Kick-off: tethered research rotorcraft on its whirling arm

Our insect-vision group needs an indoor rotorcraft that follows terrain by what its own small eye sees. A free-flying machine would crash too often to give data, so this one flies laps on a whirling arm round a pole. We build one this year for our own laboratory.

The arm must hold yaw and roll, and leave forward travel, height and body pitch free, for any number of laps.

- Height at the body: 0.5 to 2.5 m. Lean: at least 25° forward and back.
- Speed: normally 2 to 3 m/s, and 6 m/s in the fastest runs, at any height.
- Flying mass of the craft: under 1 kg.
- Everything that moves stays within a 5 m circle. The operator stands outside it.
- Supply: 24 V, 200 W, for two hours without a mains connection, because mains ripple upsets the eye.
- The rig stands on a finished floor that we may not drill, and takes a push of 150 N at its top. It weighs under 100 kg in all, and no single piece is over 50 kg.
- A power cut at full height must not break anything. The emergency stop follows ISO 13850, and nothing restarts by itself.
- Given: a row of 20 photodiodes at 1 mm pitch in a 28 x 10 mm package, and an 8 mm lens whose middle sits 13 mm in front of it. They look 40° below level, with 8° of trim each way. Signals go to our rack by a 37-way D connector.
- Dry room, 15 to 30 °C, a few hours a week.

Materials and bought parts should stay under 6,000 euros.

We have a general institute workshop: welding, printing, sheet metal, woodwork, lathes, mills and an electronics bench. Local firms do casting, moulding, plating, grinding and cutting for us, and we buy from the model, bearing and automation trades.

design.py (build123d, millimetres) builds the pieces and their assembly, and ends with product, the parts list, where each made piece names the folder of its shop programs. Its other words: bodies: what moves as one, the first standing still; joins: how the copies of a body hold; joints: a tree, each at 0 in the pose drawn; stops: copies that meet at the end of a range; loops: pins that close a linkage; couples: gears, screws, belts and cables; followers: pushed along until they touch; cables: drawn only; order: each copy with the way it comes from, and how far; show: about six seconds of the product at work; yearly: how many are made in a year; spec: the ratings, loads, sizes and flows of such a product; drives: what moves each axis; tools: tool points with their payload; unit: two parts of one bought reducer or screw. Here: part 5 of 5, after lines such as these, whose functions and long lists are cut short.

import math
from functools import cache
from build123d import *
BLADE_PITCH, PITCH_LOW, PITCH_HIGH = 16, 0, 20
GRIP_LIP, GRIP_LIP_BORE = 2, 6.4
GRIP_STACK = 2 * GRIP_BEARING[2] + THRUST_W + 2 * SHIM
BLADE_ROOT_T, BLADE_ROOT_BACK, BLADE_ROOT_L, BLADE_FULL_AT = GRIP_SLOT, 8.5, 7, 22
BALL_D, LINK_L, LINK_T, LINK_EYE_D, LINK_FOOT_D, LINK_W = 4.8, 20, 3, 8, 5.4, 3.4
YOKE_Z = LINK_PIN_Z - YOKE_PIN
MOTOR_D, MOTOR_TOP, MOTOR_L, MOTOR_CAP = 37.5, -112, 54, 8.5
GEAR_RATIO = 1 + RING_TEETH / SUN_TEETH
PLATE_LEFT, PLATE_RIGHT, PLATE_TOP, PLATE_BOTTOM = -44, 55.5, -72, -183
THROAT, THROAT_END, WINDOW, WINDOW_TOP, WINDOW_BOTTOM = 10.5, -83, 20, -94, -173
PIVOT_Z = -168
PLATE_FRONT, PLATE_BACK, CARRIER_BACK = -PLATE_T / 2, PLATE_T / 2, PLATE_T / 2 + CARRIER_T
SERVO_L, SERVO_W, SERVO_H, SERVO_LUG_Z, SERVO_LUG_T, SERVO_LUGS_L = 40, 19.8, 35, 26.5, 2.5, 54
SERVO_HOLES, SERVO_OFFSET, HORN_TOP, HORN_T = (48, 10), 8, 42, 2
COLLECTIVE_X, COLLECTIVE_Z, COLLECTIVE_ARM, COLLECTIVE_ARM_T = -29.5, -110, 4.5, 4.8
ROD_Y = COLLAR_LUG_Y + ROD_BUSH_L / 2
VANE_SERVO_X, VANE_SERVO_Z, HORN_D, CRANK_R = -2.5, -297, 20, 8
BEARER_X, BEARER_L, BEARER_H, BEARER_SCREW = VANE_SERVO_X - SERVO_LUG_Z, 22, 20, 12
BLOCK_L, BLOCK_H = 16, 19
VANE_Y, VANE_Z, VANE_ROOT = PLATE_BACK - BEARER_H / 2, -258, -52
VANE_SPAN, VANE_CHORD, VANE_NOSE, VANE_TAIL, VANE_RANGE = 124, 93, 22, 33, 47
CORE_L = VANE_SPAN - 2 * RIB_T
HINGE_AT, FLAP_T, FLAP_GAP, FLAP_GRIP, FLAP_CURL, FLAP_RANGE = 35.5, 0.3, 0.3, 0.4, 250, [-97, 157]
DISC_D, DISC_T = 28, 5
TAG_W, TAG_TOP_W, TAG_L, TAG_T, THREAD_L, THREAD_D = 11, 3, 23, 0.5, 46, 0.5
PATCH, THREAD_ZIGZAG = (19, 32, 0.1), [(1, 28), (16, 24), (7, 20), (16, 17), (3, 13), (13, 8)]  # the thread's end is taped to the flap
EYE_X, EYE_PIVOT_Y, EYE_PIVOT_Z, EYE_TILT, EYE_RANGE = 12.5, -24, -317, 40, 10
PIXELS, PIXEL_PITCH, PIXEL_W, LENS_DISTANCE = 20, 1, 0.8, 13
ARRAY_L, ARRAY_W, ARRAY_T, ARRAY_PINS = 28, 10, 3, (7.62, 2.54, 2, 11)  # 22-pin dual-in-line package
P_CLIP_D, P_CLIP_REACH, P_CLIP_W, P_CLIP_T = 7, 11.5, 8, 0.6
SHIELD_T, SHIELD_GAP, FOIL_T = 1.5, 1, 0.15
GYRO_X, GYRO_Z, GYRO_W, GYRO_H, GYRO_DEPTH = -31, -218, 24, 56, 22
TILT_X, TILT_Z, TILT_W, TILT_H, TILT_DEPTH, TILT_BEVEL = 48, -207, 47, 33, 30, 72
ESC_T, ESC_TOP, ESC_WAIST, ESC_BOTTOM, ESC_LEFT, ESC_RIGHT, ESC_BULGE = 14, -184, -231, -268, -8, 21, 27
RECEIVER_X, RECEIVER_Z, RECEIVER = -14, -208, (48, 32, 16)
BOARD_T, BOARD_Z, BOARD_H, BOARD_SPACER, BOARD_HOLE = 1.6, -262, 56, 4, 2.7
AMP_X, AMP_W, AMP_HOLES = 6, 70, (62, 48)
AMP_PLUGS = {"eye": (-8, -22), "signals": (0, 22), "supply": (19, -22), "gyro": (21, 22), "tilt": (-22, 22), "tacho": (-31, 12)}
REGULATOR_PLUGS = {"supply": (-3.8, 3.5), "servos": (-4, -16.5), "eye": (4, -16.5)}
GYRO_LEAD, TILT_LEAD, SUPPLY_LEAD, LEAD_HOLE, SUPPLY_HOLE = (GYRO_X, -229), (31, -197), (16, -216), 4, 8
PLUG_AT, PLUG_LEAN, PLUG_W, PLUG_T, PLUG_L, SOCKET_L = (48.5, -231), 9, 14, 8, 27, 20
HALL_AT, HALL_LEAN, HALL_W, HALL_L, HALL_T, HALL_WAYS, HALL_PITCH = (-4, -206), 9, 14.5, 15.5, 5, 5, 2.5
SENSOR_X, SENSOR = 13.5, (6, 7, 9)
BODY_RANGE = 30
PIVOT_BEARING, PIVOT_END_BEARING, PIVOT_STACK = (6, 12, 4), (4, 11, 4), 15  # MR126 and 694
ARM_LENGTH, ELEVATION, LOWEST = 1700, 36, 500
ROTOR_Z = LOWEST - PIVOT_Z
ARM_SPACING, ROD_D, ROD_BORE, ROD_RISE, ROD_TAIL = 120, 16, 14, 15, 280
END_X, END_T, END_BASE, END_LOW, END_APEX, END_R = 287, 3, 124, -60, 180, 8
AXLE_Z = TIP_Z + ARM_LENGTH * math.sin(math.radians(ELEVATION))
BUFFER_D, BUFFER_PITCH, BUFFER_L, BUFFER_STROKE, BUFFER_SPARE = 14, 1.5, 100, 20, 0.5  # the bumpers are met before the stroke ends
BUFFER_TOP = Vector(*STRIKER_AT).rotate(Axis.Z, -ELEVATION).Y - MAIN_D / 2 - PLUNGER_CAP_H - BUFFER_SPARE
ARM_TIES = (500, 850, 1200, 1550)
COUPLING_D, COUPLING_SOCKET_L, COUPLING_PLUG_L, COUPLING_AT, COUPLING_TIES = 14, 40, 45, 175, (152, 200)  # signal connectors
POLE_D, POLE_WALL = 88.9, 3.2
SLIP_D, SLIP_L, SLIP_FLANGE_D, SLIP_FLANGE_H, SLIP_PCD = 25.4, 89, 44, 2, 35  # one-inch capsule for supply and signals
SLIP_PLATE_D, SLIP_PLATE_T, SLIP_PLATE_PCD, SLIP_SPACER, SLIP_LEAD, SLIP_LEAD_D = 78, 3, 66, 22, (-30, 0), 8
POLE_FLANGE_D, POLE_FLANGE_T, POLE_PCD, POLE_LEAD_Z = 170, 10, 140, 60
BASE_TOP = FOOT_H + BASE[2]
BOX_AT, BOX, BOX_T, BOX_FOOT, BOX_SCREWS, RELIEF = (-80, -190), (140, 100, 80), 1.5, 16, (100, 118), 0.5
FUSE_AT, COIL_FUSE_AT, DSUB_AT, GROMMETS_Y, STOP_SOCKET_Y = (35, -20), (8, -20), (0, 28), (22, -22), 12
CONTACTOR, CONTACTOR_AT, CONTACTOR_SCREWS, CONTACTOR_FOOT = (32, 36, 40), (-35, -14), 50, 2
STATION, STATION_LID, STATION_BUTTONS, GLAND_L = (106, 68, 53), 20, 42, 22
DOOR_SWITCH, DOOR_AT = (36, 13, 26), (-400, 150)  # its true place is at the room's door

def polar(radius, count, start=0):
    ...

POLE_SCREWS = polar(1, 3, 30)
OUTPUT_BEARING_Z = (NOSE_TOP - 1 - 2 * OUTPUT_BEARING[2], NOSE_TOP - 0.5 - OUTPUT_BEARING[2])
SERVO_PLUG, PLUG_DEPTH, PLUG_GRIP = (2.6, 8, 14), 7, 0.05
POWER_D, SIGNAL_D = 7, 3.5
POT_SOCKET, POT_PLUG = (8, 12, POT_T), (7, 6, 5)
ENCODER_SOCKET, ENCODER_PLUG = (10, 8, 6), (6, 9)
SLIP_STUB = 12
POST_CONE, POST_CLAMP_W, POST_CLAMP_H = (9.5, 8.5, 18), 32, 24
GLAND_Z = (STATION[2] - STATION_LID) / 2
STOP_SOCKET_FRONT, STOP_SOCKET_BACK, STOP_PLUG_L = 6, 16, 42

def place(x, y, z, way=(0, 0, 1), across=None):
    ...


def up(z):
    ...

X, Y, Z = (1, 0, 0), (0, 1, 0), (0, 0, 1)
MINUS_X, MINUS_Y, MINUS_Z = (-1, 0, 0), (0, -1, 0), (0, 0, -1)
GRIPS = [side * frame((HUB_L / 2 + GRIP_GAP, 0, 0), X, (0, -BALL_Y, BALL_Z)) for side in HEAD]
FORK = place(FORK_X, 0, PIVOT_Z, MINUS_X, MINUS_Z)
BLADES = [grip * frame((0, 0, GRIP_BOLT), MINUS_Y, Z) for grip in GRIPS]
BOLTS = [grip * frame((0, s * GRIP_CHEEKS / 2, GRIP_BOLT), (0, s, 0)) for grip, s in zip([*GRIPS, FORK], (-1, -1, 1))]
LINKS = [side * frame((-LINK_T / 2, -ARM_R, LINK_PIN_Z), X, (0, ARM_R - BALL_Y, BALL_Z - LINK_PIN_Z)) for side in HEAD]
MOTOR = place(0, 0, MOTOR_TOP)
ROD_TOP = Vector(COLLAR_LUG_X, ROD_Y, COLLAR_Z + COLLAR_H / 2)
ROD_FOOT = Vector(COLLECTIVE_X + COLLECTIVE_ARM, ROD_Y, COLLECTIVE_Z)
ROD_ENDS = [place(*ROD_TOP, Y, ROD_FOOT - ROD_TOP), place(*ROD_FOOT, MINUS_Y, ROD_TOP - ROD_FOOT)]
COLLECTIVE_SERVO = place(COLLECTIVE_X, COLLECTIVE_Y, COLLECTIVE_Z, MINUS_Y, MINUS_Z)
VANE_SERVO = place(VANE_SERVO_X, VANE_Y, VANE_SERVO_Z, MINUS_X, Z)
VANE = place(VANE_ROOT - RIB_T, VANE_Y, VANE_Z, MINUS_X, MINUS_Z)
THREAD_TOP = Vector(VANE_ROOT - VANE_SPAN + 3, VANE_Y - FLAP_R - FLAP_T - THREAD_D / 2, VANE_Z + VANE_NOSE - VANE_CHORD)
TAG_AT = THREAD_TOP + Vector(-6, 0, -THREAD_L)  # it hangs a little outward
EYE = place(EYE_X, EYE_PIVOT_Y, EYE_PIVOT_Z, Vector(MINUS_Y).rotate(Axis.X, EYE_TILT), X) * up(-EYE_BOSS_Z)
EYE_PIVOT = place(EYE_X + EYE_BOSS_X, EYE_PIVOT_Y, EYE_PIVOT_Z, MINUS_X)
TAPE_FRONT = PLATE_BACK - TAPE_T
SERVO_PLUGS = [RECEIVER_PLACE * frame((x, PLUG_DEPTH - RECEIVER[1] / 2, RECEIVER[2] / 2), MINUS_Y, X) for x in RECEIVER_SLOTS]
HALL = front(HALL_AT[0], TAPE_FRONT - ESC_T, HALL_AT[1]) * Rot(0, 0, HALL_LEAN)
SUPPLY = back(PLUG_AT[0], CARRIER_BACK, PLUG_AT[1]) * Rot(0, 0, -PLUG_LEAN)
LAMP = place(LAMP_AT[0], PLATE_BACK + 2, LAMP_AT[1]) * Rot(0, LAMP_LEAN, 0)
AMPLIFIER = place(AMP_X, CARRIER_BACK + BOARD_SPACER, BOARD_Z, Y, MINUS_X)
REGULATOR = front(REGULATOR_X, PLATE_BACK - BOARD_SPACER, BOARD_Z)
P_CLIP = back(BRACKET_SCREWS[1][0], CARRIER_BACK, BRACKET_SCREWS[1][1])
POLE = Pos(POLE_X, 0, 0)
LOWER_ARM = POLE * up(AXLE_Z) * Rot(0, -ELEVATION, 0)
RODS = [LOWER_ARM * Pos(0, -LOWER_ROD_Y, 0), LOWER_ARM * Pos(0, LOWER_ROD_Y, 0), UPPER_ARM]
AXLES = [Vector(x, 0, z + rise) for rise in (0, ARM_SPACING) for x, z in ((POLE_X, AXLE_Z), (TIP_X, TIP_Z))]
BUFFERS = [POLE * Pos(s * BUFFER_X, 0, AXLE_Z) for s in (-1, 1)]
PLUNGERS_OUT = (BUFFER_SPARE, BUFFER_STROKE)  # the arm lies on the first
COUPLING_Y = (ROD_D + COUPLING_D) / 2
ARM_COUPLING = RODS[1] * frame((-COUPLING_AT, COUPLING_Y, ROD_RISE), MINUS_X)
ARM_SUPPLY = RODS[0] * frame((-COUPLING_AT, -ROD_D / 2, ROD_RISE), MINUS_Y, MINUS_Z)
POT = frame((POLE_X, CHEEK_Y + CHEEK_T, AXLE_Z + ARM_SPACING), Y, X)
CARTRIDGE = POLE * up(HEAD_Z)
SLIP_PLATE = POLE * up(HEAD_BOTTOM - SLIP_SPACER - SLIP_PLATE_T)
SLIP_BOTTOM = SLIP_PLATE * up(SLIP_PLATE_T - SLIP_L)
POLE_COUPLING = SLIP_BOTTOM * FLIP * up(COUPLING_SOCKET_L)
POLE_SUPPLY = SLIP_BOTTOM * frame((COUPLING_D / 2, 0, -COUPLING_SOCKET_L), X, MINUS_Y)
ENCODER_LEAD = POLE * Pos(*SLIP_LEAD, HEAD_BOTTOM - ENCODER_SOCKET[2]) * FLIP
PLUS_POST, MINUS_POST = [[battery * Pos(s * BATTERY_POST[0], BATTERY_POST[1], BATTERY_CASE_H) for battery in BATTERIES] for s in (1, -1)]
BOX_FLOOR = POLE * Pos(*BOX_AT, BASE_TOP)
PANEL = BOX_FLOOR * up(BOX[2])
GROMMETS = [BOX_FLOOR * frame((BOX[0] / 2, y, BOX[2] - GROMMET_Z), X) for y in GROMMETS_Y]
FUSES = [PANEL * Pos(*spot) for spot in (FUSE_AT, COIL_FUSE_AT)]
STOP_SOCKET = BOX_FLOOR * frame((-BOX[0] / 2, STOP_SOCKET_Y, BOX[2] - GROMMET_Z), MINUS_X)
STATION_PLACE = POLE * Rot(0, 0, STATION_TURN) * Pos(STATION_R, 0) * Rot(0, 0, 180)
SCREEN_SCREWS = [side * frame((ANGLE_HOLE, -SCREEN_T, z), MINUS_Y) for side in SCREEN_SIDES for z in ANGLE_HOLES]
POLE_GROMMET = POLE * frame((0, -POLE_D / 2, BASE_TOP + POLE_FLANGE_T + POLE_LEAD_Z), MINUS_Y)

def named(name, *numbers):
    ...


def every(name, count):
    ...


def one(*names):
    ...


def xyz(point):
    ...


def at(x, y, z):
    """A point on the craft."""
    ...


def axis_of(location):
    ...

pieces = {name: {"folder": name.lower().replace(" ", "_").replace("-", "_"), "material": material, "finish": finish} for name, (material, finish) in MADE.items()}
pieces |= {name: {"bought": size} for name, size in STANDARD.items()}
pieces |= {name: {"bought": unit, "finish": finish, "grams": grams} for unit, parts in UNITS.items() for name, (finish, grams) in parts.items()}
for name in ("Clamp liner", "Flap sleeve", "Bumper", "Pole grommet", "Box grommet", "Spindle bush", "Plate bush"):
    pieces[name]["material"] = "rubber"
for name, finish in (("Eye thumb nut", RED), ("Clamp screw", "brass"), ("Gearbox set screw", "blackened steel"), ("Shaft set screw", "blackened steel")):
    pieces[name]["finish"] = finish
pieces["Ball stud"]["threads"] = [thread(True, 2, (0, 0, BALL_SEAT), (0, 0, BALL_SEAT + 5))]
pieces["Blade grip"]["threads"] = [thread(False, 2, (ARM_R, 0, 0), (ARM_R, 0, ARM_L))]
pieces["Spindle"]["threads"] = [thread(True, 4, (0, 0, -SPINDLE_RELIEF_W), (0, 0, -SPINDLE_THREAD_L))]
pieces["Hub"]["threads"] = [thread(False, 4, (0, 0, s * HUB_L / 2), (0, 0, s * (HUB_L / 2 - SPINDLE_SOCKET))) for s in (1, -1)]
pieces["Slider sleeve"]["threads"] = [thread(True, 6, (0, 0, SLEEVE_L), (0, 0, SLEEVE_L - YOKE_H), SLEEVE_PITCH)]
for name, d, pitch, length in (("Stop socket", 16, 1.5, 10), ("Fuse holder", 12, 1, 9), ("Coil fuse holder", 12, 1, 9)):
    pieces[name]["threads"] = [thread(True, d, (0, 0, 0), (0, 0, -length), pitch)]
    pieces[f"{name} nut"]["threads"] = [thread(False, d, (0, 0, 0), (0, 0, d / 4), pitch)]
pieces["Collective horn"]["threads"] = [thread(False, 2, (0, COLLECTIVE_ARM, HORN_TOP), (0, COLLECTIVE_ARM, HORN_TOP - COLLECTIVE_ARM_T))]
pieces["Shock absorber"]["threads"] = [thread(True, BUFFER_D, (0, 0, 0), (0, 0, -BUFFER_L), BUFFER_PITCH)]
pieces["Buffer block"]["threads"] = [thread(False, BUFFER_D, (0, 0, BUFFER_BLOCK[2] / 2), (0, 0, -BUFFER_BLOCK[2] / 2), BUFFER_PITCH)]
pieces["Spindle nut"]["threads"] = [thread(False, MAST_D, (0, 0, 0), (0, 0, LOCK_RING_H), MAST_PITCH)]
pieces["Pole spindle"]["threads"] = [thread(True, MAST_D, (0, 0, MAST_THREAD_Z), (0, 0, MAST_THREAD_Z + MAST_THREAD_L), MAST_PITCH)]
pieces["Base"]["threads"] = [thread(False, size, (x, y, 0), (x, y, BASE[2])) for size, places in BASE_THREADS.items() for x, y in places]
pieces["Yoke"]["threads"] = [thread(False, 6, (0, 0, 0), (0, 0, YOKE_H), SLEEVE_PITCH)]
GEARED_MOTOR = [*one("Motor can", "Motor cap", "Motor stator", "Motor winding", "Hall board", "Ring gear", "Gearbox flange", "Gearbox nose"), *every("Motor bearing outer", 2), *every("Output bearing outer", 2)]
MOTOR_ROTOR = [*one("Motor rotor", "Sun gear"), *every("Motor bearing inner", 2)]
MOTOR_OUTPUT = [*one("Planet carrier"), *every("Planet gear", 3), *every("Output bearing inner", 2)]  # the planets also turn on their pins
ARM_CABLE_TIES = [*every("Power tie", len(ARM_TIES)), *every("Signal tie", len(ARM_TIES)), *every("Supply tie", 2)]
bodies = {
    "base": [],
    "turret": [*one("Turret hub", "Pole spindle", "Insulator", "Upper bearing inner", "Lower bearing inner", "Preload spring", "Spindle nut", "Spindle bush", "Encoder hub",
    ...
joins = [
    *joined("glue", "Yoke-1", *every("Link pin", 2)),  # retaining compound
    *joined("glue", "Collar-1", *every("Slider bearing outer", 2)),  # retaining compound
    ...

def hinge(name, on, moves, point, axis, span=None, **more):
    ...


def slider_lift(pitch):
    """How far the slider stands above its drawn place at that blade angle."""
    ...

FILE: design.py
def horn_angle(pitch):
    """Where the collective servo stands at that blade angle."""
    reach, rod = ROD_TOP + Vector(0, 0, slider_lift(pitch)) - Vector(COLLECTIVE_X, ROD_Y, COLLECTIVE_Z), (ROD_TOP - ROD_FOOT).length
    return math.degrees(math.acos((reach.length**2 + COLLECTIVE_ARM**2 - rod**2) / (2 * reach.length * COLLECTIVE_ARM)) - math.atan2(reach.Z, reach.X))


LIFT = 2 * ELEVATION
COLLECTIVE_RANGE = [round(horn_angle(p), 1) for p in (PITCH_LOW, PITCH_HIGH)]
joints = [
    hinge("azimuth", "base", "turret", CARTRIDGE, Z, holds_by="load"),  # nothing holds azimuth, elevation and body pitch: thrust and downwash move them
    hinge("elevation", "turret", "lower arm", AXLES[0], Y, [0, LIFT], holds_by="load"),
    *[{"name": f"{end} buffer", "type": "slide", "on": "turret", "moves": f"{end} plunger", "at": xyz(spot * up(BUFFER_TOP)), "axis": xyz(Z), "range": [-out, BUFFER_STROKE - out]}
      for end, spot, out in zip(("low", "high"), BUFFERS, PLUNGERS_OUT)],
    hinge("upper rod", "turret", "upper arm", AXLES[2], Y),
    hinge("end pivot", "lower arm", "end piece", AXLES[1], Y),
    hinge("body pitch", "end piece", "craft", FORK * up(PIVOT_STACK / 2), X, [-BODY_RANGE, BODY_RANGE], holds_by="load"),
    hinge("rotor", "craft", "rotor", MOTOR * up(OUTPUT_BEARING_Z[1]), Z),
    hinge("motor", "craft", "motor rotor", MOTOR * up(-MOTOR_L / 2), Z),
    {"name": "slider", "type": "slide", "on": "rotor", "moves": "slider", "at": at(0, 0, YOKE_Z), "axis": xyz(Z), "range": [round(slider_lift(p), 1) for p in (PITCH_HIGH + 1, PITCH_LOW - 1)]},  # the servo's end points keep it inside this
    hinge("slider ring", "slider", "collar", place(0, 0, ROD_TOP.Z), Z),
    hinge("collective", "craft", "collective horn", COLLECTIVE_SERVO * up(SERVO_H), Y, COLLECTIVE_RANGE),
    hinge("pushrod", "collective horn", "pushrod", ROD_ENDS[1], Y),
    *[hinge(f"feathering {k}", "rotor", f"blade {k}", grip * up(GRIP_LIP + GRIP_STACK / 2), axis_of(grip)) for k, grip in enumerate(GRIPS, 1)],
    *[hinge(f"link {k}", "slider", f"link {k}", link * up(LINK_T / 2), axis_of(link)) for k, link in enumerate(LINKS, 1)],
    hinge("vane", "craft", "vane horn", VANE_SERVO * up(SERVO_H), X, [-VANE_RANGE, VANE_RANGE]),
    hinge("vane wire", "vane horn", "vane wire", VANE_SERVO * Pos(0, -CRANK_R, HORN_TOP - HORN_T / 2), X),
    hinge("vane shaft", "craft", "vane", place(BEARER_X + BLOCK_L / 2, VANE_Y, VANE_Z), X),
    hinge("flap", "vane", "flap", VANE * Pos(HINGE_AT, 0, CORE_L / 2), X, FLAP_RANGE, holds_by=["Flap-1", "Flap sleeve-1"]),  # it folds to the skins; 20 degrees each way are used
    hinge("eye tilt", "craft", "eye", EYE_PIVOT, X, [-EYE_RANGE, EYE_RANGE], holds_by=["Eye housing-1", "Eye bracket-1"]),
]
loops = [
    {"between": ["upper arm", "end piece"], "at": xyz(AXLES[3]), "axis": xyz(Y)},
    {"between": ["pushrod", "collar"], "at": xyz(ROD_ENDS[0]), "axis": xyz(Y)},
    *[{"between": [f"link {k}", f"blade {k}"], "type": "ball", "at": xyz(link * Pos(LINK_L, 0, LINK_T / 2)), "axis": axis_of(link)} for k, link in enumerate(LINKS, 1)],
    {"between": ["vane wire", "vane"], "at": at(VANE_ROOT + DISC_T - 1.5, VANE_Y - CRANK_R, VANE_Z), "axis": xyz(X)},
]


# ---------------------------------------------------------------- cables
# Rails: 24 V, 8 A from two car batteries (20 A fuse on the post, 15 A in the switch box), through the contactor and the foil-wrapped cable;
#   plus and minus (2.5 mm2) run up inside the pole, cross the slip ring's two 20 A ways and leave by the spindle, with a 30 A connector below the slip ring, on the arm and at the craft;
#   the pole bearings carry no current: cartridge and spacer insulate their outer rings from the pole and from each other;
#   5 V, 2 A from the regulator board, which rides through a break of 10 ms, for receiver and servos; 5 V filtered, 0.1 A from the same board for the amplifier board and the sensors.
# Stop circuit: 24 V, 0.1 A by the 1 A fuse and a three-core lead to the control station outside the flight circle: stop button, then the door's switch, then start button, then the contactor's coil.
#   The auxiliary contact bridges the start button, so after a stop, an opened door, a pulled plug or a loss of supply the craft stays dead until start is pressed.
# Motor: three phase leads and the five-way Hall ribbon from the speed controller (30 A). Speed controller and both servos: three-core leads from the receiver.
# Eye (22 cores), gyroscope, inclinometer and tachometer (three cores each): to the amplifier board, then by the two grey cables, the connector on the arm and the slip ring to the signal socket.
#   A drain wire takes each sensor's foil to the ground pin of its plug. The slip ring's leads go up the spindle before their contacts are pushed into the arm's two connectors.
# Elevation potentiometer: through the slip ring. Azimuth encoder: down the pole. Lamp and speed sensor: from the tachometer module. No drive has a brake.
# The regulator board's three sockets are of three series, so their plugs can't be swapped: JST XH for 24 V, PH for the servos' 5 V, ZH for the filtered 5 V.
def run(body, *points, origin=Pos(0, 0, ROTOR_Z)):
    return [(body, p.position if isinstance(p, Location) else (origin * Pos(*p)).position) for p in points]


def cable(d, finish, *runs, shift=(0, 0, 0)):
    points = [point for stretch in runs for point in stretch]
    legs = [(b[1] - a[1]).normalized() for a, b in zip(points, points[1:])]
    ways = [legs[0], *((a + b).normalized() for a, b in zip(legs, legs[1:])), legs[-1]]
    return {"d": d, "finish": finish, "through": [[body, xyz(p + Vector(shift)), xyz(way)] for (body, p), way in zip(points, ways)]}


def side_by_side(d, finishes, across, *runs):
    return [cable(d, finish, *runs, shift=Vector(across) * d * (k - (len(finishes) - 1) / 2)) for k, finish in enumerate(finishes)]


def flat_pair(d, *runs):
    """Plus and minus, side by side in the plane in which the arm swings."""
    middle = [(body, Vector(p), Vector(way).cross(Vector(Y)).normalized()) for body, p, way in cable(d, None, *runs)["through"]]
    return [cable(d, finish, [(body, p + across * s * d / 2) for body, p, across in middle]) for s, finish in zip((-1, 1), PAIR)]


def socket(board, spot, rise=BOARD_T):
    """The way out of a board's socket."""
    return [board * Pos(*spot, rise), board * Pos(*spot, BOARD_T + 7)]


def receiver_plug(k):
    return [SERVO_PLUGS[k] * up(SERVO_PLUG[2] + 4), SERVO_PLUGS[k] * up(SERVO_PLUG[2])]


RED_LEAD, BLACK_LEAD, GREY_LEAD, FOIL = "#b01818 rubber", "black rubber", "#77766e rubber", "aluminium"
SERVO_CORES, SENSOR_CORES = ["#4a2a1c rubber", RED_LEAD, "#c8661e rubber"], [BLACK_LEAD, RED_LEAD, "#d8d2c0 rubber"]
PAIR, RAINBOW = [RED_LEAD, BLACK_LEAD], ["#25356e rubber", "#3c7a3c rubber", "#c9b53a rubber", "#c8661e rubber", RED_LEAD]
MOTOR_END, ON_BASE, ON_AXLE = MOTOR_TOP - MOTOR_L, POLE * up(BASE_TOP), POLE * up(AXLE_Z)
SLIP_TOP, CONTACTS_Z = SLIP_PLATE * up(SLIP_PLATE_T + SLIP_STUB), BOX[2] - BOX_T - CONTACTOR[2]
POWER_Y, SIGNAL_Y = -(ROD_D + POWER_D) / 2, (ROD_D + SIGNAL_D) / 2
FOIL_START, FOIL_END = (56.5, 9, -276), ARM_SUPPLY * Pos(0, -SOCKET_L - 12, PLUG_T / 2)
PLUS_LEAD, MINUS_LEAD = [[post * up(POST_CLAMP_H) for post in posts] for posts in (PLUS_POST, MINUS_POST)]
IN_CLIP = [[P_CLIP * Pos(P_CLIP_REACH + s * SIGNAL_D / 2, along, P_CLIP_T + P_CLIP_D / 2) for along in (-P_CLIP_W, P_CLIP_W)] for s in (-1, 1)]
GYRO_WAY = [(GYRO_LEAD[0], 10, GYRO_LEAD[1]), (-28, 20, -231), (-19, 24, -237), *socket(AMPLIFIER, AMP_PLUGS["gyro"])[::-1]]
TILT_WAY = [(TILT_LEAD[0], 8, TILT_LEAD[1]), (30, 22, -203), (29, 27, -228), *socket(AMPLIFIER, AMP_PLUGS["tilt"])[::-1]]
FOIL_RIM, DRAIN_DROP = PLATE_BACK - SHIELD_GAP, (0, 0, -0.8)
SERVICE_LOOP = [(x, y, 1000 - 15 * k) for k, (x, y) in enumerate(polar(28, 6) * 3)]  # three loose turns: slack to lift the pole head and reach its plugs

DOWN_THE_POLE = [(0, 0, 1050), *SERVICE_LOOP, (0, 0, 650), (0, 0, 400), (0, -4, 110), (0, -26, POLE_FLANGE_T + POLE_LEAD_Z + 2), POLE_GROMMET * up(-3), POLE_GROMMET * up(8), (16, -100, 45), (28, -150, 31), GROMMETS[0] * up(10), GROMMETS[0] * up(-8), (-48, -166, 40)]
STOP_PINS = [STOP_SOCKET * Pos(x, y, -STOP_SOCKET_BACK) for x, y in polar(3, 3)]
SIGNAL_IN_SPINDLE, POWER_IN_SPINDLE = (0, 2.4), (0, -2.6)


def up_the_pole(s):
    """A supply lead, plus (-1) or minus (1), from in front of the pole's grommet, where it lies on the signal cable, to the plug below the slip ring."""
    side, level = 1.9 * s, POLE_FLANGE_T + POLE_LEAD_Z + 4.8
    return run("base", *[(side, -POLE_D / 2 - out, level) for out in (16, 8, -3)], (side, -24, level + 3), (side, -10, 112), (side, -6, 400), (16 + side, -2, 650), (26 + side, -2, 734 + 2 * s),
               *[(x, y, z + 8 + 2 * s) for x, y, z in SERVICE_LOOP[::-1]], *[POLE_SUPPLY * Pos(-s * PLUG_W / 4, PLUG_L + out, PLUG_T / 2) for out in (25, 0)], origin=ON_BASE)


cables = [
    *[cable(2.4, finish, run("craft", (x, -10, MOTOR_END), (x, -10, MOTOR_END - 4), (to, -7, ESC_TOP + 4), (to, -7, ESC_TOP))) for finish, x, to in ((RED_LEAD, -1, -2), (RED_LEAD, 5, 5), (BLACK_LEAD, 11, 14))],
    *side_by_side(1.2, RAINBOW, X, run("craft", (-9, -11, MOTOR_END), (-10, -12, -172), (-10, -15.5, -181), HALL * Pos(0, HALL_L + 2, HALL_T / 2), HALL * Pos(0, HALL_L, HALL_T / 2))),
    *side_by_side(1.2, RAINBOW, X, run("craft", HALL * Pos(0, -9, HALL_T / 2), (0, -17, -227), (6, -16.5, -247), (14, -16.5, -268), (20, -15, -281), (21.5, -9, -287), (21, -5, -280), (20, -5, ESC_BOTTOM + 2))),
    *side_by_side(2.2, PAIR, X, run("craft", SUPPLY * Pos(0, -SOCKET_L, PLUG_T / 2), SUPPLY * Pos(0, -SOCKET_L - 4, PLUG_T / 2), (37, 13, -199), (24, 19, -203), (17, 15, -214), (16, 7, -217), (16, TAPE_FRONT, -217))),
    *side_by_side(1.5, PAIR, Z, run("craft", SUPPLY * Pos(0, -SOCKET_L + 4, PLUG_T), (47, 19, -217), (48, 21, -235), (47, 17, -257), (47, 6, -265), (47, -8, -264), (41, -16, -261), *socket(REGULATOR, REGULATOR_PLUGS["supply"])[::-1])),
    *side_by_side(1.1, PAIR, Z, run("craft", *socket(REGULATOR, REGULATOR_PLUGS["servos"]), (38, -15, -273), (47, -11, -271), (49, 0, -271), (47, 13, -270), (38, 27, -250), (22, 29, -205), (11, 21, -177), *receiver_plug(0))),
    *side_by_side(1.1, PAIR, Z, run("craft", *socket(REGULATOR, REGULATOR_PLUGS["eye"]), (45, -14, -281), (49, -6, -284), (44, 14, -295), (12, 21, -298), (-9, 24, -289), *socket(AMPLIFIER, AMP_PLUGS["supply"])[::-1])),
    *side_by_side(0.8, SERVO_CORES, X, run("craft", (16, TAPE_FRONT, -214), (16, 6, -214), (15, 12, -206), (14, 13, -186), (7, 12, -175), *receiver_plug(1))),
    *side_by_side(0.9, SERVO_CORES, X, run("craft", COLLECTIVE_SERVO * Pos(SERVO_OFFSET + SERVO_L / 2, 0, 2), COLLECTIVE_SERVO * Pos(SERVO_OFFSET + SERVO_L / 2 + 6, 0, 2), (-25, 44, -160), (-10, 23, -171), *receiver_plug(2))),
    *side_by_side(0.9, SERVO_CORES, Y, run("craft", VANE_SERVO * Pos(SERVO_OFFSET - SERVO_L / 2, 0, 2), (-3, -8, -321), (-5, -5, -332), (-10, 1, -332), (-12, 10, -320), (-22, 20, -295), (-34, 20, -250), (-41, 16, -212), (-37, 15, -183), (-18, 15, -174), *receiver_plug(3))),
    *side_by_side(0.8, SENSOR_CORES, X, run("craft", (GYRO_LEAD[0], TAPE_FRONT, GYRO_LEAD[1]), *GYRO_WAY)),
    cable(0.5, "copper", run("craft", (GYRO_X + GYRO_W / 2, FOIL_RIM, GYRO_LEAD[1]), (GYRO_X + GYRO_W / 2 - 2, FOIL_RIM + 0.5, GYRO_LEAD[1]), (GYRO_LEAD[0] + 3, FOIL_RIM + 0.4, GYRO_LEAD[1]),
                             (GYRO_LEAD[0], PLATE_BACK + 2, GYRO_LEAD[1]), *GYRO_WAY), shift=DRAIN_DROP),
    *side_by_side(0.8, SENSOR_CORES, X, run("craft", (TILT_LEAD[0], TAPE_FRONT, TILT_LEAD[1]), *TILT_WAY)),
    cable(0.5, "copper", run("craft", (TILT_X - TILT_W / 2, FOIL_RIM, TILT_LEAD[1]), (TILT_X - TILT_W / 2 + 2, FOIL_RIM + 0.5, TILT_LEAD[1]), (TILT_LEAD[0] - 3, FOIL_RIM + 0.4, TILT_LEAD[1]),
                             (TILT_LEAD[0], PLATE_BACK + 2, TILT_LEAD[1]), *TILT_WAY), shift=DRAIN_DROP),
    *side_by_side(0.8, SENSOR_CORES, Y, run("craft", (SENSOR_X + SENSOR[0] / 2, 1, -66), (20, 3, -68), (24, 6, -76), (38, 6, -97), (50, 6, -106), (52, 6, -112))),
    *side_by_side(0.8, PAIR, Y, run("craft", LAMP, LAMP * up(-2), (-38, 9, -85), (-28, 19, -85), (0, 25, -97), (34, 14, -102), (51, 8, -107), (54, 7, -112))),
    *side_by_side(0.8, SENSOR_CORES, X, run("craft", (52, 6, -127), (51, 7, -134), (42, 17, -160), (39, 27, -215), (38, 26, -242), *socket(AMPLIFIER, AMP_PLUGS["tacho"])[::-1])),
    cable(3.6, FOIL, run("eye", EYE * up(-ARRAY_T), EYE * up(-ARRAY_T - 7)), run("craft", (10, -8, -297), (8, -15, -287), (7, -28, -285), (7, -40, -292), (8, -45, -304), (20, -45, -320), (31, -37, -321), (41, -20, -303),
                                                                              (53, -1, -292), (49, 19, -291), (30, 30, -289), (17, 26, -285), *socket(AMPLIFIER, AMP_PLUGS["eye"])[::-1])),
    cable(2.6, "#a8786a rubber", run("craft", (-24, 15, RECEIVER_Z - RECEIVER[1] / 2), (-24, 19, -236), (-20, 27, -265), (-18, 18, -305), (-19, 12, -325), (-21.5, 10, -350), (-15.5, 10, -398), (-2, 10, -434), (14, 10, -456))),
    cable(0.9, "#55524a rubber", run("craft", (14, 10, -456), (30, 10, -472)), run("end piece", (85, 12, -492), (130, 14, -470), (143, 14, -441), (154, 14, -407), (174, 14, -380), (240, 10, -300), (END_X, 0, PIVOT_Z + END_LOW + 4))),
    cable(THREAD_D, "#44423c rubber", run("flap", *[THREAD_TOP + Vector(x, 0, z) for x, z in THREAD_ZIGZAG], THREAD_TOP, THREAD_TOP + (TAG_AT - THREAD_TOP) / 10, TAG_AT)),
    # supply, from the craft to the slip ring
    *side_by_side(3, PAIR, X, run("craft", SUPPLY * Pos(0, PLUG_L, PLUG_T / 2), SUPPLY * Pos(0, PLUG_L + 6, PLUG_T / 2), FOIL_START)),
    cable(POWER_D, FOIL, run("craft", FOIL_START, (54, 9, -295), (54, 9, -318)), run("end piece", (64, 8, -351), (85, 8, -370), (120, 8, -373), (152, 8, -367), (178, 6, -351), (245, -24, -290), (305, -48, -248)),
          run("lower arm", *[(-along, POWER_Y, ROD_RISE) for along in (1600, *ARM_TIES[::-1])], FOIL_END, origin=RODS[0])),
    *flat_pair(3, run("lower arm", FOIL_END, ARM_SUPPLY * Pos(0, -SOCKET_L, PLUG_T / 2))),
    *flat_pair(3, run("lower arm", *[ARM_SUPPLY * Pos(0, PLUG_L + out, PLUG_T / 2) for out in (0, 6)], (-124, -10, 24), (-109, 3, 36), (-93, 19, 43), (-72, 24, 45), (-26, 24, 35), (6, 24, 18), origin=RODS[0]),
               run("turret", (15, -7, 2), (8, -7, -24), (*POWER_IN_SPINDLE, -48), (*POWER_IN_SPINDLE, -60), SLIP_TOP * Pos(*POWER_IN_SPINDLE), origin=ON_AXLE)),  # behind the axle, so they slacken as the arm rises
    # signals, from the amplifier board to the slip ring
    *[cable(SIGNAL_D, GREY_LEAD, run("craft", *socket(AMPLIFIER, (-7 * s, AMP_PLUGS["signals"][1])), (AMP_X + 8 * s + 2, 29, -249), (24 + 4 * s, 30, -280), *IN_CLIP[s > 0]),
            run("end piece", (44 + 5.5 * s, 14, -361), (65.5 + 6 * s, 14, -387), (102, 14 + 2 * s, -398), (138, 14 + 2 * s, -385), (162, 14 + 2 * s, -364), (178, 15 + 2 * s, -338), (235, 32 + 2 * s, -275), (305, 48 + 2 * s, -246)),
            run("lower arm", *[(-along, SIGNAL_Y, ROD_RISE + 1.8 * s) for along in (1600, *ARM_TIES[:0:-1])], *[(-COUPLING_AT - COUPLING_PLUG_L - out, COUPLING_Y, ROD_RISE + 1.8 * s) for out in (40, 0)], origin=RODS[1]))
      for s in (-1, 1)],
    cable(5, GREY_LEAD, run("lower arm", *[ARM_COUPLING * up(-COUPLING_SOCKET_L - out) for out in (0, 6)], (-113, 8, 28), (-104, -8, 39), (-92, -26, 44), (-72, -31, 43), (-45, -31, 32), (-22, -31, 13), origin=RODS[1]),
          run("turret", (-6, 0, -22), (*SIGNAL_IN_SPINDLE, -48), (*SIGNAL_IN_SPINDLE, -60), SLIP_TOP * Pos(*SIGNAL_IN_SPINDLE), origin=ON_AXLE)),
    *side_by_side(0.8, SENSOR_CORES, Y, run("turret", *[POT * Pos(0, POT_SOCKET[1] + POT_PLUG[1] + out, 5.5) for out in (0, 4)], (14, 23, 88), (28, 21, 85), (31, 15, 83), (28, 7, 78), (23, 2, 50), (14, 0, -14), (3, 0, -32), (3, 0, -60),
                                            SLIP_TOP * Pos(3, 0), origin=ON_AXLE)),
    # in the pole and on the base
    *side_by_side(3, PAIR, Y, run("base", SLIP_BOTTOM * Pos(SLIP_D / 2 - 3, 0), POLE_SUPPLY * Pos(0, -SOCKET_L, PLUG_T / 2))),
    cable(6, GREY_LEAD, run("base", POLE_COUPLING * up(COUPLING_PLUG_L), *DOWN_THE_POLE, (-66, -163, 58), PANEL * Pos(DSUB_AT[0] + 12, DSUB_AT[1], -8), origin=ON_BASE)),
    cable(2.5, BLACK_LEAD, run("base", ENCODER_LEAD * up(ENCODER_PLUG[1] - 4.4), SLIP_PLATE * Pos(*SLIP_LEAD, 0), SLIP_PLATE * Pos(*SLIP_LEAD, -150), *DOWN_THE_POLE,
                               (-82, -163, 52), PANEL * Pos(DSUB_AT[0] - 12, DSUB_AT[1], -8), origin=ON_BASE), shift=(0, 0, -4.4)),
    cable(6, BLACK_LEAD, run("base", MINUS_LEAD[0], MINUS_LEAD[0] * up(12), (310, -90, 228), (310, 90, 228), PLUS_LEAD[1] * up(12), PLUS_LEAD[1], origin=ON_BASE)),
    cable(3.5, RED_LEAD, run("base", PLUS_LEAD[0], PLUS_LEAD[0] * up(8), (120, -160, 208), (80, -200, 110), (25, -212, 36), GROMMETS[1] * up(2), (-30, -212, 31), (-43, -211, 36), PANEL * Pos(*FUSE_AT, -36), origin=ON_BASE)),
    cable(3.5, RED_LEAD, run("base", (29.7, -22, 62), (22, -30, 56), (6, -35, 34), (-12, -32, 24), (-22, -27, 28), (-24, -26, CONTACTS_Z), origin=BOX_FLOOR)),
    cable(3.5, RED_LEAD, run("base", (-24, -4, CONTACTS_Z), (-20, -6, 26), (0, -10, 20), (55, -17, 27), (80, -18, 27), origin=BOX_FLOOR),
          run("base", (30, -190, 22), (36, -140, 40), (12, -92, 62), origin=ON_BASE), up_the_pole(-1)),
    cable(3.5, BLACK_LEAD, run("base", MINUS_LEAD[1], MINUS_LEAD[1] * up(8), (126, 120, 216), (85, 20, 219), (64, -46, 180), (36, -86, 118), (10, -82, 82), origin=ON_BASE), up_the_pole(1)),
    # stop circuit: fuse, control station, auxiliary contact, coil
    cable(2.2, RED_LEAD, run("base", (29.7, -19, 68), (22, -17, 62), (19, -17, 42), (13, -19, 34), (8, -20, 38), FUSES[1] * up(-36), origin=BOX_FLOOR)),
    cable(1.6, RED_LEAD, run("base", (2.7, -20, 62), (-6, -16, 56), (-12, 6, 36), (-40, 14, 32), STOP_PINS[0], origin=BOX_FLOOR)),
    cable(1.6, RED_LEAD, run("base", STOP_PINS[1], (-44, 10, 28), (-36, 2, 29), (-35, -2, CONTACTS_Z), origin=BOX_FLOOR)),
    cable(1.6, RED_LEAD, run("base", STOP_PINS[2], (-48, 7, 25), (-46, -1, 28), (-46, -3, CONTACTS_Z), origin=BOX_FLOOR)),
    cable(1.6, RED_LEAD, run("base", (-35, -12, CONTACTS_Z), (-37, -11, 31), (-44, -9, 31), (-46, -8, CONTACTS_Z), origin=BOX_FLOOR)),
    cable(2.2, BLACK_LEAD, run("base", MINUS_LEAD[1], MINUS_LEAD[1] * up(6), (122, 130, 204), (100, 40, 60), (95, -130, 12), (40, -216, 24), origin=ON_BASE),
          run("base", (80, -26, 27), (50, -26, 24), (0, -38, 16), (-38, -31, 22), (-46, -26, CONTACTS_Z), origin=BOX_FLOOR)),
    cable(6, GREY_LEAD, run("base", *[STOP_SOCKET * up(STOP_SOCKET_FRONT + STOP_PLUG_L + out) for out in (0, 15)], (-290, -182, BASE_TOP + 5), (-430, -200, BASE_TOP + 4), (-540, -220, 5), (-700, -260, 3), origin=POLE),
          run("base", (600, 0, 3), (200, 0, 4), *[(STATION[0] / 2 + GLAND_L + out, 0, GLAND_Z) for out in (15, 0)], origin=STATION_PLACE)),
    cable(3.5, GREY_LEAD, run("base", *[(0, STATION[1] / 2 + GLAND_L + out, GLAND_Z) for out in (0, 15)], (-45, 130, 6), (-100, 148, 3), (-300, 150, 3),
                              *[(DOOR_AT[0] + DOOR_SWITCH[0] / 2 + out, DOOR_AT[1], 5) for out in (15, 0)], origin=STATION_PLACE)),
]


# ---------------------------------------------------------------- order of assembly
def put(copies, way, travel=30, **more):
    return {"put": [copies] if isinstance(copies, str) else copies, "from": xyz(way), "travel": travel, **more}


def group(name, first, *steps):
    return {"group": name, "steps": [{"put": [first] if isinstance(first, str) else first}, *steps]}


def bearing(name, k):
    return [f"{name} inner-{k}", f"{name} outer-{k}"]


def grip_steps(k):
    """Spindle into the hub, then the grip and its stack, from the hub outward."""
    way = axis_of(GRIPS[k - 1])
    stack = [f"Spindle-{k}", f"Blade grip-{k}", bearing("Grip bearing", 2 * k - 1), f"Outer shim-{k}", [f"Thrust race-{k}", f"Thrust cage-{k}"], f"Inner shim-{k}", bearing("Grip bearing", 2 * k), f"End washer-{k}", f"End screw-{k}"]
    return [put(copies, way, 40) for copies in stack]


ALONG_ARM, ABOVE_ARM = LOWER_ARM.x_axis.direction, LOWER_ARM.z_axis.direction
EYE_WAY = Vector(axis_of(EYE))
stand = [
    {"put": ["Base-1"]}, put(every("Foot", 4), MINUS_Z, 5),
    group("pole", "Pole flange-1", put("Pole-1", Z), put("Pole collar-1", Z), put("Pole grommet-1", MINUS_Y)),
    put("@pole", Z), put(every("Flange washer", 4), Z), put(every("Flange screw", 4), Z),
    group("switch box", "Switch box-1", put("Contactor-1", MINUS_Z, 90), put(every("Contactor screw", 2), Z), put(every("Contactor nut", 2), MINUS_Z, 90),
          put(one("Fuse holder", "Coil fuse holder"), Z, 40), put(one("Fuse holder nut", "Coil fuse holder nut"), MINUS_Z, 90), put("Stop socket-1", MINUS_X), put("Stop socket nut-1", X, 20),
          put("Signal socket-1", Z), put(every("Signal socket screw", 2), Z), put(every("Signal socket nut", 2), MINUS_Z, 90),
          put(every("Box grommet", 2), X)),
    put("@switch box", Z, 90), put(every("Box screw", 4), Z, 100), put("Stop plug-1", MINUS_X), put(one("Control station", "Stop button", "Start button"), Z),
    put("Door switch-1", Z),
    group("screen", "Screen angle-1", *[step for k, out in enumerate((axis_of(SCREEN_SCREWS[0]), axis_of(SCREEN_SCREWS[-1]))) for step in (
        put(f"Screen panel-{k + 1}", out), put(named("Screen screw", *range(5 * k + 1, 5 * k + 6)), out), put(named("Screen nut", *range(5 * k + 1, 5 * k + 6)), -Vector(out), 20))]),
    put("@screen", Z, 60),
    put(every("Battery", 2), Z, 50), put(every("Battery rod", 2), Z), put("Battery bar-1", Z, 60), put(every("Battery nut", 2), Z, 50),
]
pole_head = [
    group("spindle", "Pole spindle-1", put("Insulator-1", MINUS_Z, 110), put("Spindle bush-1", Z)),
    group("pole head", "Cartridge-1", put(bearing("Lower bearing", 1), Z, 70), put("Bearing spacer-1", Z, 60), put("Spacer screw-1", MINUS_Y),
          put(bearing("Upper bearing", 1), Z), put("@spindle", Z, 120), put("Preload spring-1", MINUS_Z, 60), put("Spindle nut-1", MINUS_Z, 60),
          put(one("Encoder", "Encoder hub", "Encoder plug"), MINUS_Z), put(every("Encoder screw", 2), MINUS_Z),
          group("slip ring", "Slip ring plate-1", put("Plate bush-1", Z), put(one("Slip ring", "Slip ring rotor", "Slip ring socket", "Slip ring plug"), Z, 185), put(every("Slip ring screw", 3), Z), put(every("Slip ring spacer", 3), Z)),
          put("@slip ring", MINUS_Z, 40), put(every("Slip plate screw", 3), MINUS_Z, 70),
          put(["Supply socket-3", "Supply plug-3"], X), {"put": ["Slip ring tie-1"], "in_place": "tied"}),
    put("@pole head", Z, 245), *[put(f"Pole screw-{k}", (x, y, 0)) for k, (x, y) in enumerate(POLE_SCREWS, 1)],
    put("Turret hub-1", Z, 50), put("Turret screw-1", MINUS_X), put("Turret screw-2", X),
    *[step for k, out in ((1, Vector(MINUS_Y)), (2, Vector(Y))) for step in (
        group(f"cheek {k}", f"Cheek-{k}", put(bearing("Main bearing", k), out), put(bearing("Arm bearing", k + 2), -out)), put(f"@cheek {k}", Z, 50))],
    put(named("Main axle", 2, 3), Y, 100), put(named("Cheek screw", 1, 2), MINUS_Y), put(named("Cheek screw", 3, 4), Y), put(named("Bumper", 1, 3), MINUS_Y), put(named("Bumper", 2, 4), Y),
    put(every("Buffer block", 2), Z), put(every("Buffer screw", 4), MINUS_Y), put(named("Buffer screw", 5, 6, 7, 8), Y),
    *[put([f"Shock absorber-{k}", f"Absorber plunger-{k}"], MINUS_Z, 70) for k in (1, 2)], put(every("Absorber nut", 2), MINUS_Z, 80),
]
# The three rods are cut as one bundle. Blocks and axles are fitted first, so that they hold each other true while the rods' adhesive cures.
arm = [
    put("Upper root block-1", ABOVE_ARM, 60), put(named("Axle shim", 3, 4), Z), put("Short axle-1", Y, 60), put("Block screw-6", -ABOVE_ARM, 20),
    put(one("Potentiometer", "Potentiometer rotor", "Potentiometer plug"), Y), put(every("Potentiometer screw", 2), Y),
    put("Main axle-1", Y, 100), put("Main shim-1", MINUS_Y), put("Main shim-2", Y), put("Root block-1", MINUS_Y, 40), put("Root block-2", Y, 40), put(named("Main axle", 4, 5), Y, 100),
    put(every("Block screw", 2), -ABOVE_ARM, 12), put(named("Block screw", 7, 8, 9, 10), ABOVE_ARM, 12),
    group("end piece", "End plate-1",
          *[step for k, (b, way) in enumerate(((1, MINUS_Y), (2, Y), (5, Y), (6, MINUS_Y)), 1) for step in (
              group(f"lug {k}", f"Lug-{k}", put(bearing("Arm bearing", b), way), put(f"Lug dowel-{k}", MINUS_X)), put(f"@lug {k}", X))],
          put("Pivot block-3", X, 60), put(named("Axle shim", 5, 6), Z), put("Short axle-2", Y, 60), put("Long axle-1", Y, 100), put(every("Lug screw", 8), MINUS_X),
          put("Axle shim-1", MINUS_Y), put("Axle shim-2", Y), put("Pivot block-1", MINUS_Y), put("Pivot block-2", Y), put(named("Block screw", 3, 4, 5), -ABOVE_ARM, 12),
          put("Rod socket-1", MINUS_X), put(every("Socket screw", 3), MINUS_X), put(every("Socket nut", 3), X, 10), put("Side rod-1", MINUS_X, 40),
          *[put(copies, MINUS_X) for copies in ("Pivot fitting-1", bearing("Pivot bearing", 1), bearing("Pivot end bearing", 1), "Pivot washer-1", "Pivot screw-1", "Pivot fork-1")],
          put("Stop pin-1", MINUS_Z), put("Stop block-1", MINUS_Z), put("Stop plate-1", MINUS_Z), put(every("Stop screw", 2), MINUS_Z)),
    put(every("Arm rod", 3), -ALONG_ARM, 70), put("@end piece", -ALONG_ARM, 40), put(every("Tail bar", 3), ALONG_ARM, 70),
    put("Lower weight-1", ALONG_ARM, 130), put(every("Weight screw", 2), ABOVE_ARM), put("Upper weight-1", ALONG_ARM, 130), put("Weight screw-3", ABOVE_ARM),
    put(every("Tail washer", 3), ALONG_ARM), put(every("Tail screw", 3), ALONG_ARM),
    put(one("Arm socket", "Arm plug"), Y), put(["Supply socket-2", "Supply plug-2"], MINUS_Y), {"put": [*ARM_CABLE_TIES, *every("Connector tie", 2)], "in_place": "tied"},
]
ROD_WAY = (ROD_TOP - ROD_FOOT).normalized()
drive = group("drive", [*GEARED_MOTOR, *MOTOR_ROTOR, *MOTOR_OUTPUT], put("Adapter-1", Z), put("Gearbox set screw-1", X), put("Gearbox set screw-2", MINUS_X))
rotor_head = group(
    "rotor head", "Rotor shaft-1", put("Hub-1", Z), put("Hub screw-1", Y), put("Hub screw-2", MINUS_Y), *grip_steps(1), *grip_steps(2),
    put(one("Ball stud", "Pitch link"), MINUS_X, 8), put(["Ball stud-2", "Pitch link-2"], X, 8),
    group("slider", "Slider sleeve-1", put(bearing("Slider bearing", 1), Z), put("Slider spacer-1", Z), put("Collar-1", Z), put(bearing("Slider bearing", 2), Z), put("Slider shim-1", Z), put("Yoke-1", Z)),
    put("@slider", MINUS_Z, 70), put("Link pin-1", X), put("Link pin-2", MINUS_X),
)
craft = group(
    "craft", "Frame plate-1", put("Carrier-1", Y), put("Plate corner-1", MINUS_Y), put(every("Servo post", 2), Y), put(every("Sunk board screw", 2), MINUS_Y),
    group("vane block", "Vane block-1", put("Vane bush-1", MINUS_X), put("Vane bush-2", X)), put("@vane block", MINUS_Y), put("Servo bearer-1", MINUS_Y), put(every("Bearer screw", 2), Y),
    put(named("Board spacer", 5, 6), MINUS_Y), put("Regulator board-1", MINUS_Y), put(every("Board screw", 2), MINUS_Y), put(every("Board spacer", 4), Y), put("Amplifier board-1", Y), put(every("Board nut", 4), Y),
    put(named("Ear pad", 1, 2), Y), put(named("Ear pad", 3, 4), MINUS_Y), put(one("Clamp half", "Clamp liner"), Y), drive, put("@drive", MINUS_Y, 50),
    put(["Clamp half-2", "Clamp liner-2"], MINUS_Y), put(named("Ear pad", 5, 6), Y), put(named("Ear pad", 7, 8), MINUS_Y), put(every("Clamp screw", 2), MINUS_Y), put(every("Clamp washer", 2), Y), put(every("Clamp nut", 2), Y),
    rotor_head, put("@rotor head", Z, 40), put("Shaft set screw-1", X), put("Shaft set screw-2", MINUS_X),
    group("pushrod", "Pushrod-1", put("Rod nut-1", ROD_WAY), put("Rod nut-2", -ROD_WAY), put("Rod end-1", ROD_WAY), put("Rod end-2", -ROD_WAY)),
    group("collective servo", one("Collective servo", "Collective horn"), put("@pushrod", MINUS_Y), put("Rod bush-2", MINUS_Y), put("Horn screw-1", MINUS_Y)),
    {"put": ["@collective servo"], "path": [[3.5, 0, 0], [0, 60, 0]]}, put(every("Servo screw", 4), Y, 40), put("Rod bush-1", Y), put("Rod screw-1", Y),
    put(one("Vane servo", "Vane horn"), MINUS_Y), put(named("Servo screw", 5, 6, 7, 8), MINUS_X),
    group("vane", "Vane core-1", put("Vane spar-1", MINUS_Y), put("Vane spar-2", Y), put("Vane rib-1", X), put("Flap pin-1", MINUS_X),
          put("Flap sleeve-1", MINUS_X, 130), put("Flap-1", MINUS_X, 130), put("Flap sleeve-2", MINUS_X), put("Vane rib-2", MINUS_X), put("Vane skin-1", MINUS_Y), put("Vane skin-2", Y), put("Vane disc-1", X), put("Vane shaft-1", X, 60), {"put": ["Tell-tale tag-1"], "in_place": "tied"},
          put("Thread tape-1", MINUS_Y)),
    put("@vane", MINUS_X, 60), {"put": ["Vane wire-1"], "in_place": "threaded"}, put(every("Vane clip", 2), MINUS_Y),
    put("Eye bracket-1", MINUS_Y), put(every("Bracket screw", 2), MINUS_Y), put("Cable clip-1", Y), put(every("Bracket nut", 2), Y),
    group("eye", "Eye housing-1", put("Eye insert-1", MINUS_X), put("Lens-1", EYE_WAY), put("Lens ring-1", EYE_WAY), put("Photodiode array-1", -EYE_WAY), put("Eye cover-1", -EYE_WAY),
          put(every("Eye screw", 2), -EYE_WAY), put(one("Eye thumb nut", "Eye nut"), EYE_WAY)),
    put("@eye", X, 50), put("Tilt washer-1", MINUS_X, 3), put("Tilt screw-1", MINUS_X, 12),
    put(every("Foam tape", 4), MINUS_Y), put("Foam tape-5", Y), put(one("Gyroscope", "Inclinometer", "Speed controller"), MINUS_Y),
    *[step for name in ("Gyro", "Inclinometer") for step in (group(f"{name} screen", f"{name} shield-1", {"put": [f"{name} foil-1"], "in_place": "wound"}), put(f"@{name} screen", MINUS_Y, 40))],
    {"put": ["Controller tie-1"], "in_place": "tied"}, put(one("Hall plug", "Hall header"), MINUS_Y), put("Receiver-1", Y), put(every("Servo plug", 4), Z, 10), put(one("Supply socket", "Supply plug"), Y),
    put("Speed sensor-1", Z), put("Tacho module-1", Y), put("Tacho screw-1", MINUS_Y), put("Tacho nut-1", Y), put(one("Lamp sleeve", "Lamp"), Y),
)
order = [
    *stand, *pole_head, *arm, craft, put("@craft", MINUS_X, 60), put("Grip bolt-3", MINUS_Y), put("Grip nut-3", Y),
    *[step for k, (blade, bolt) in enumerate(zip(BLADES, BOLTS), 1) for step in (
        put(f"Blade-{k}", blade.x_axis.direction), put(f"Grip bolt-{k}", axis_of(bolt)), put(f"Grip nut-{k}", -Vector(axis_of(bolt))))],
    put([*every("Battery clamp", 3), "Fused clamp-1"], Z),
]

FINE, COARSE = COLLECTIVE_RANGE
FLIGHT_AXES = ("rotor", "collective", "vane", "body pitch", "elevation", "azimuth")
FLIGHT = [  # seconds, then the axes
    (0.8, 540, FINE, 0, 0, 0, 0),  # spools up
    (1, 1620, COARSE, -28, 8, 20, 10),  # takes off
    (1.3, 3240, 0, -28, 20, 26, 90),  # leans into forward flight
    (1.3, 4860, COARSE, -10, 20, 55, 190),
    (1.3, 6480, -20, 28, -15, 22, 300),  # sinks and brakes
    (1.2, 7200, 0, 0, 0, 0, 360),  # lands
]
BLADE_PULL, OUTWARD_PULL, THRUST, LANDING = 400, 18, 15, 35  # N: at 6000 rpm, at 6 m/s, at 200 W, into the shock absorber after a power cut at full height
CRAFT_GRAMS, RIG_GRAMS = 847, 96400  # the rig's mass, with its base plate, batteries and screen, is an estimate

product = {
    "name": "Tethered optic-flow research rotorcraft on its whirling arm",
    "yearly": 1,
    "pieces": pieces,
    "bodies": bodies,
    "joins": joins,
    "joints": joints,
    "loops": loops,
    "stops": [{"joint": "elevation", "at": 0, "between": ["Root block-1", "Bumper-1"]}, {"joint": "elevation", "at": LIFT, "between": ["Root block-1", "Bumper-3"]},
              *[{"joint": "body pitch", "at": s * BODY_RANGE, "between": ["Stop pin-1", "Stop plate-1"]} for s in (-1, 1)],
              *[{"joint": "eye tilt", "at": s * EYE_RANGE, "between": ["Eye housing-1", "Eye bracket-1"]} for s in (-1, 1)]],
    "followers": [{"joint": f"{end} buffer", "between": [f"Absorber plunger-{k}", f"Main axle-{k + 3}"], "toward": 1} for k, end in enumerate(("low", "high"), 1)],
    "couples": [{"follows": "motor", "drive": "rotor", "ratio": GEAR_RATIO, "between": ["Sun gear-1", "Planet gear-1"], "unit": True}],
    "drives": [{"joint": "rotor", "by": ["Motor stator-1", "Motor rotor-1"], "rated": 0.27, "peak": 0.32, "speed": 36000, "brake": False},
               {"joint": "collective", "by": ["Collective servo-1", "Collective horn-1"], "rated": 0.15, "peak": 0.3, "speed": 315, "brake": False},
               {"joint": "vane", "by": ["Vane servo-1", "Vane horn-1"], "rated": 0.15, "peak": 0.3, "speed": 315, "brake": False}],
    "tools": [{"on": "Lens-1", "at": xyz(EYE * up(LENS_DISTANCE)), "payload_kg": 0}],
    "cables": cables,
    "order": order,
    "show": [{"move": dict(zip(FLIGHT_AXES, values)), "seconds": seconds, "steady": True} for seconds, *values in FLIGHT],
    "spec": {"grams": CRAFT_GRAMS + RIG_GRAMS, "volts": 24, "watts": 200,
             "loads": [{"on": "Blade-1", "newtons": BLADE_PULL, "way": xyz(X), "at": xyz(BLADES[0] * Pos(BLADE_FULL_AT, 0))},  # both blades are alike
                       {"on": "Hub-1", "newtons": THRUST, "way": xyz(Z), "at": at(0, 0, 0)},
                       *[{"on": "Frame plate-1", "newtons": newtons, "way": xyz(way), "at": at(0, 0, (WINDOW_BOTTOM + PLATE_BOTTOM) / 2)} for newtons, way in ((OUTWARD_PULL, MINUS_X), (LANDING, MINUS_Z))]]},
}
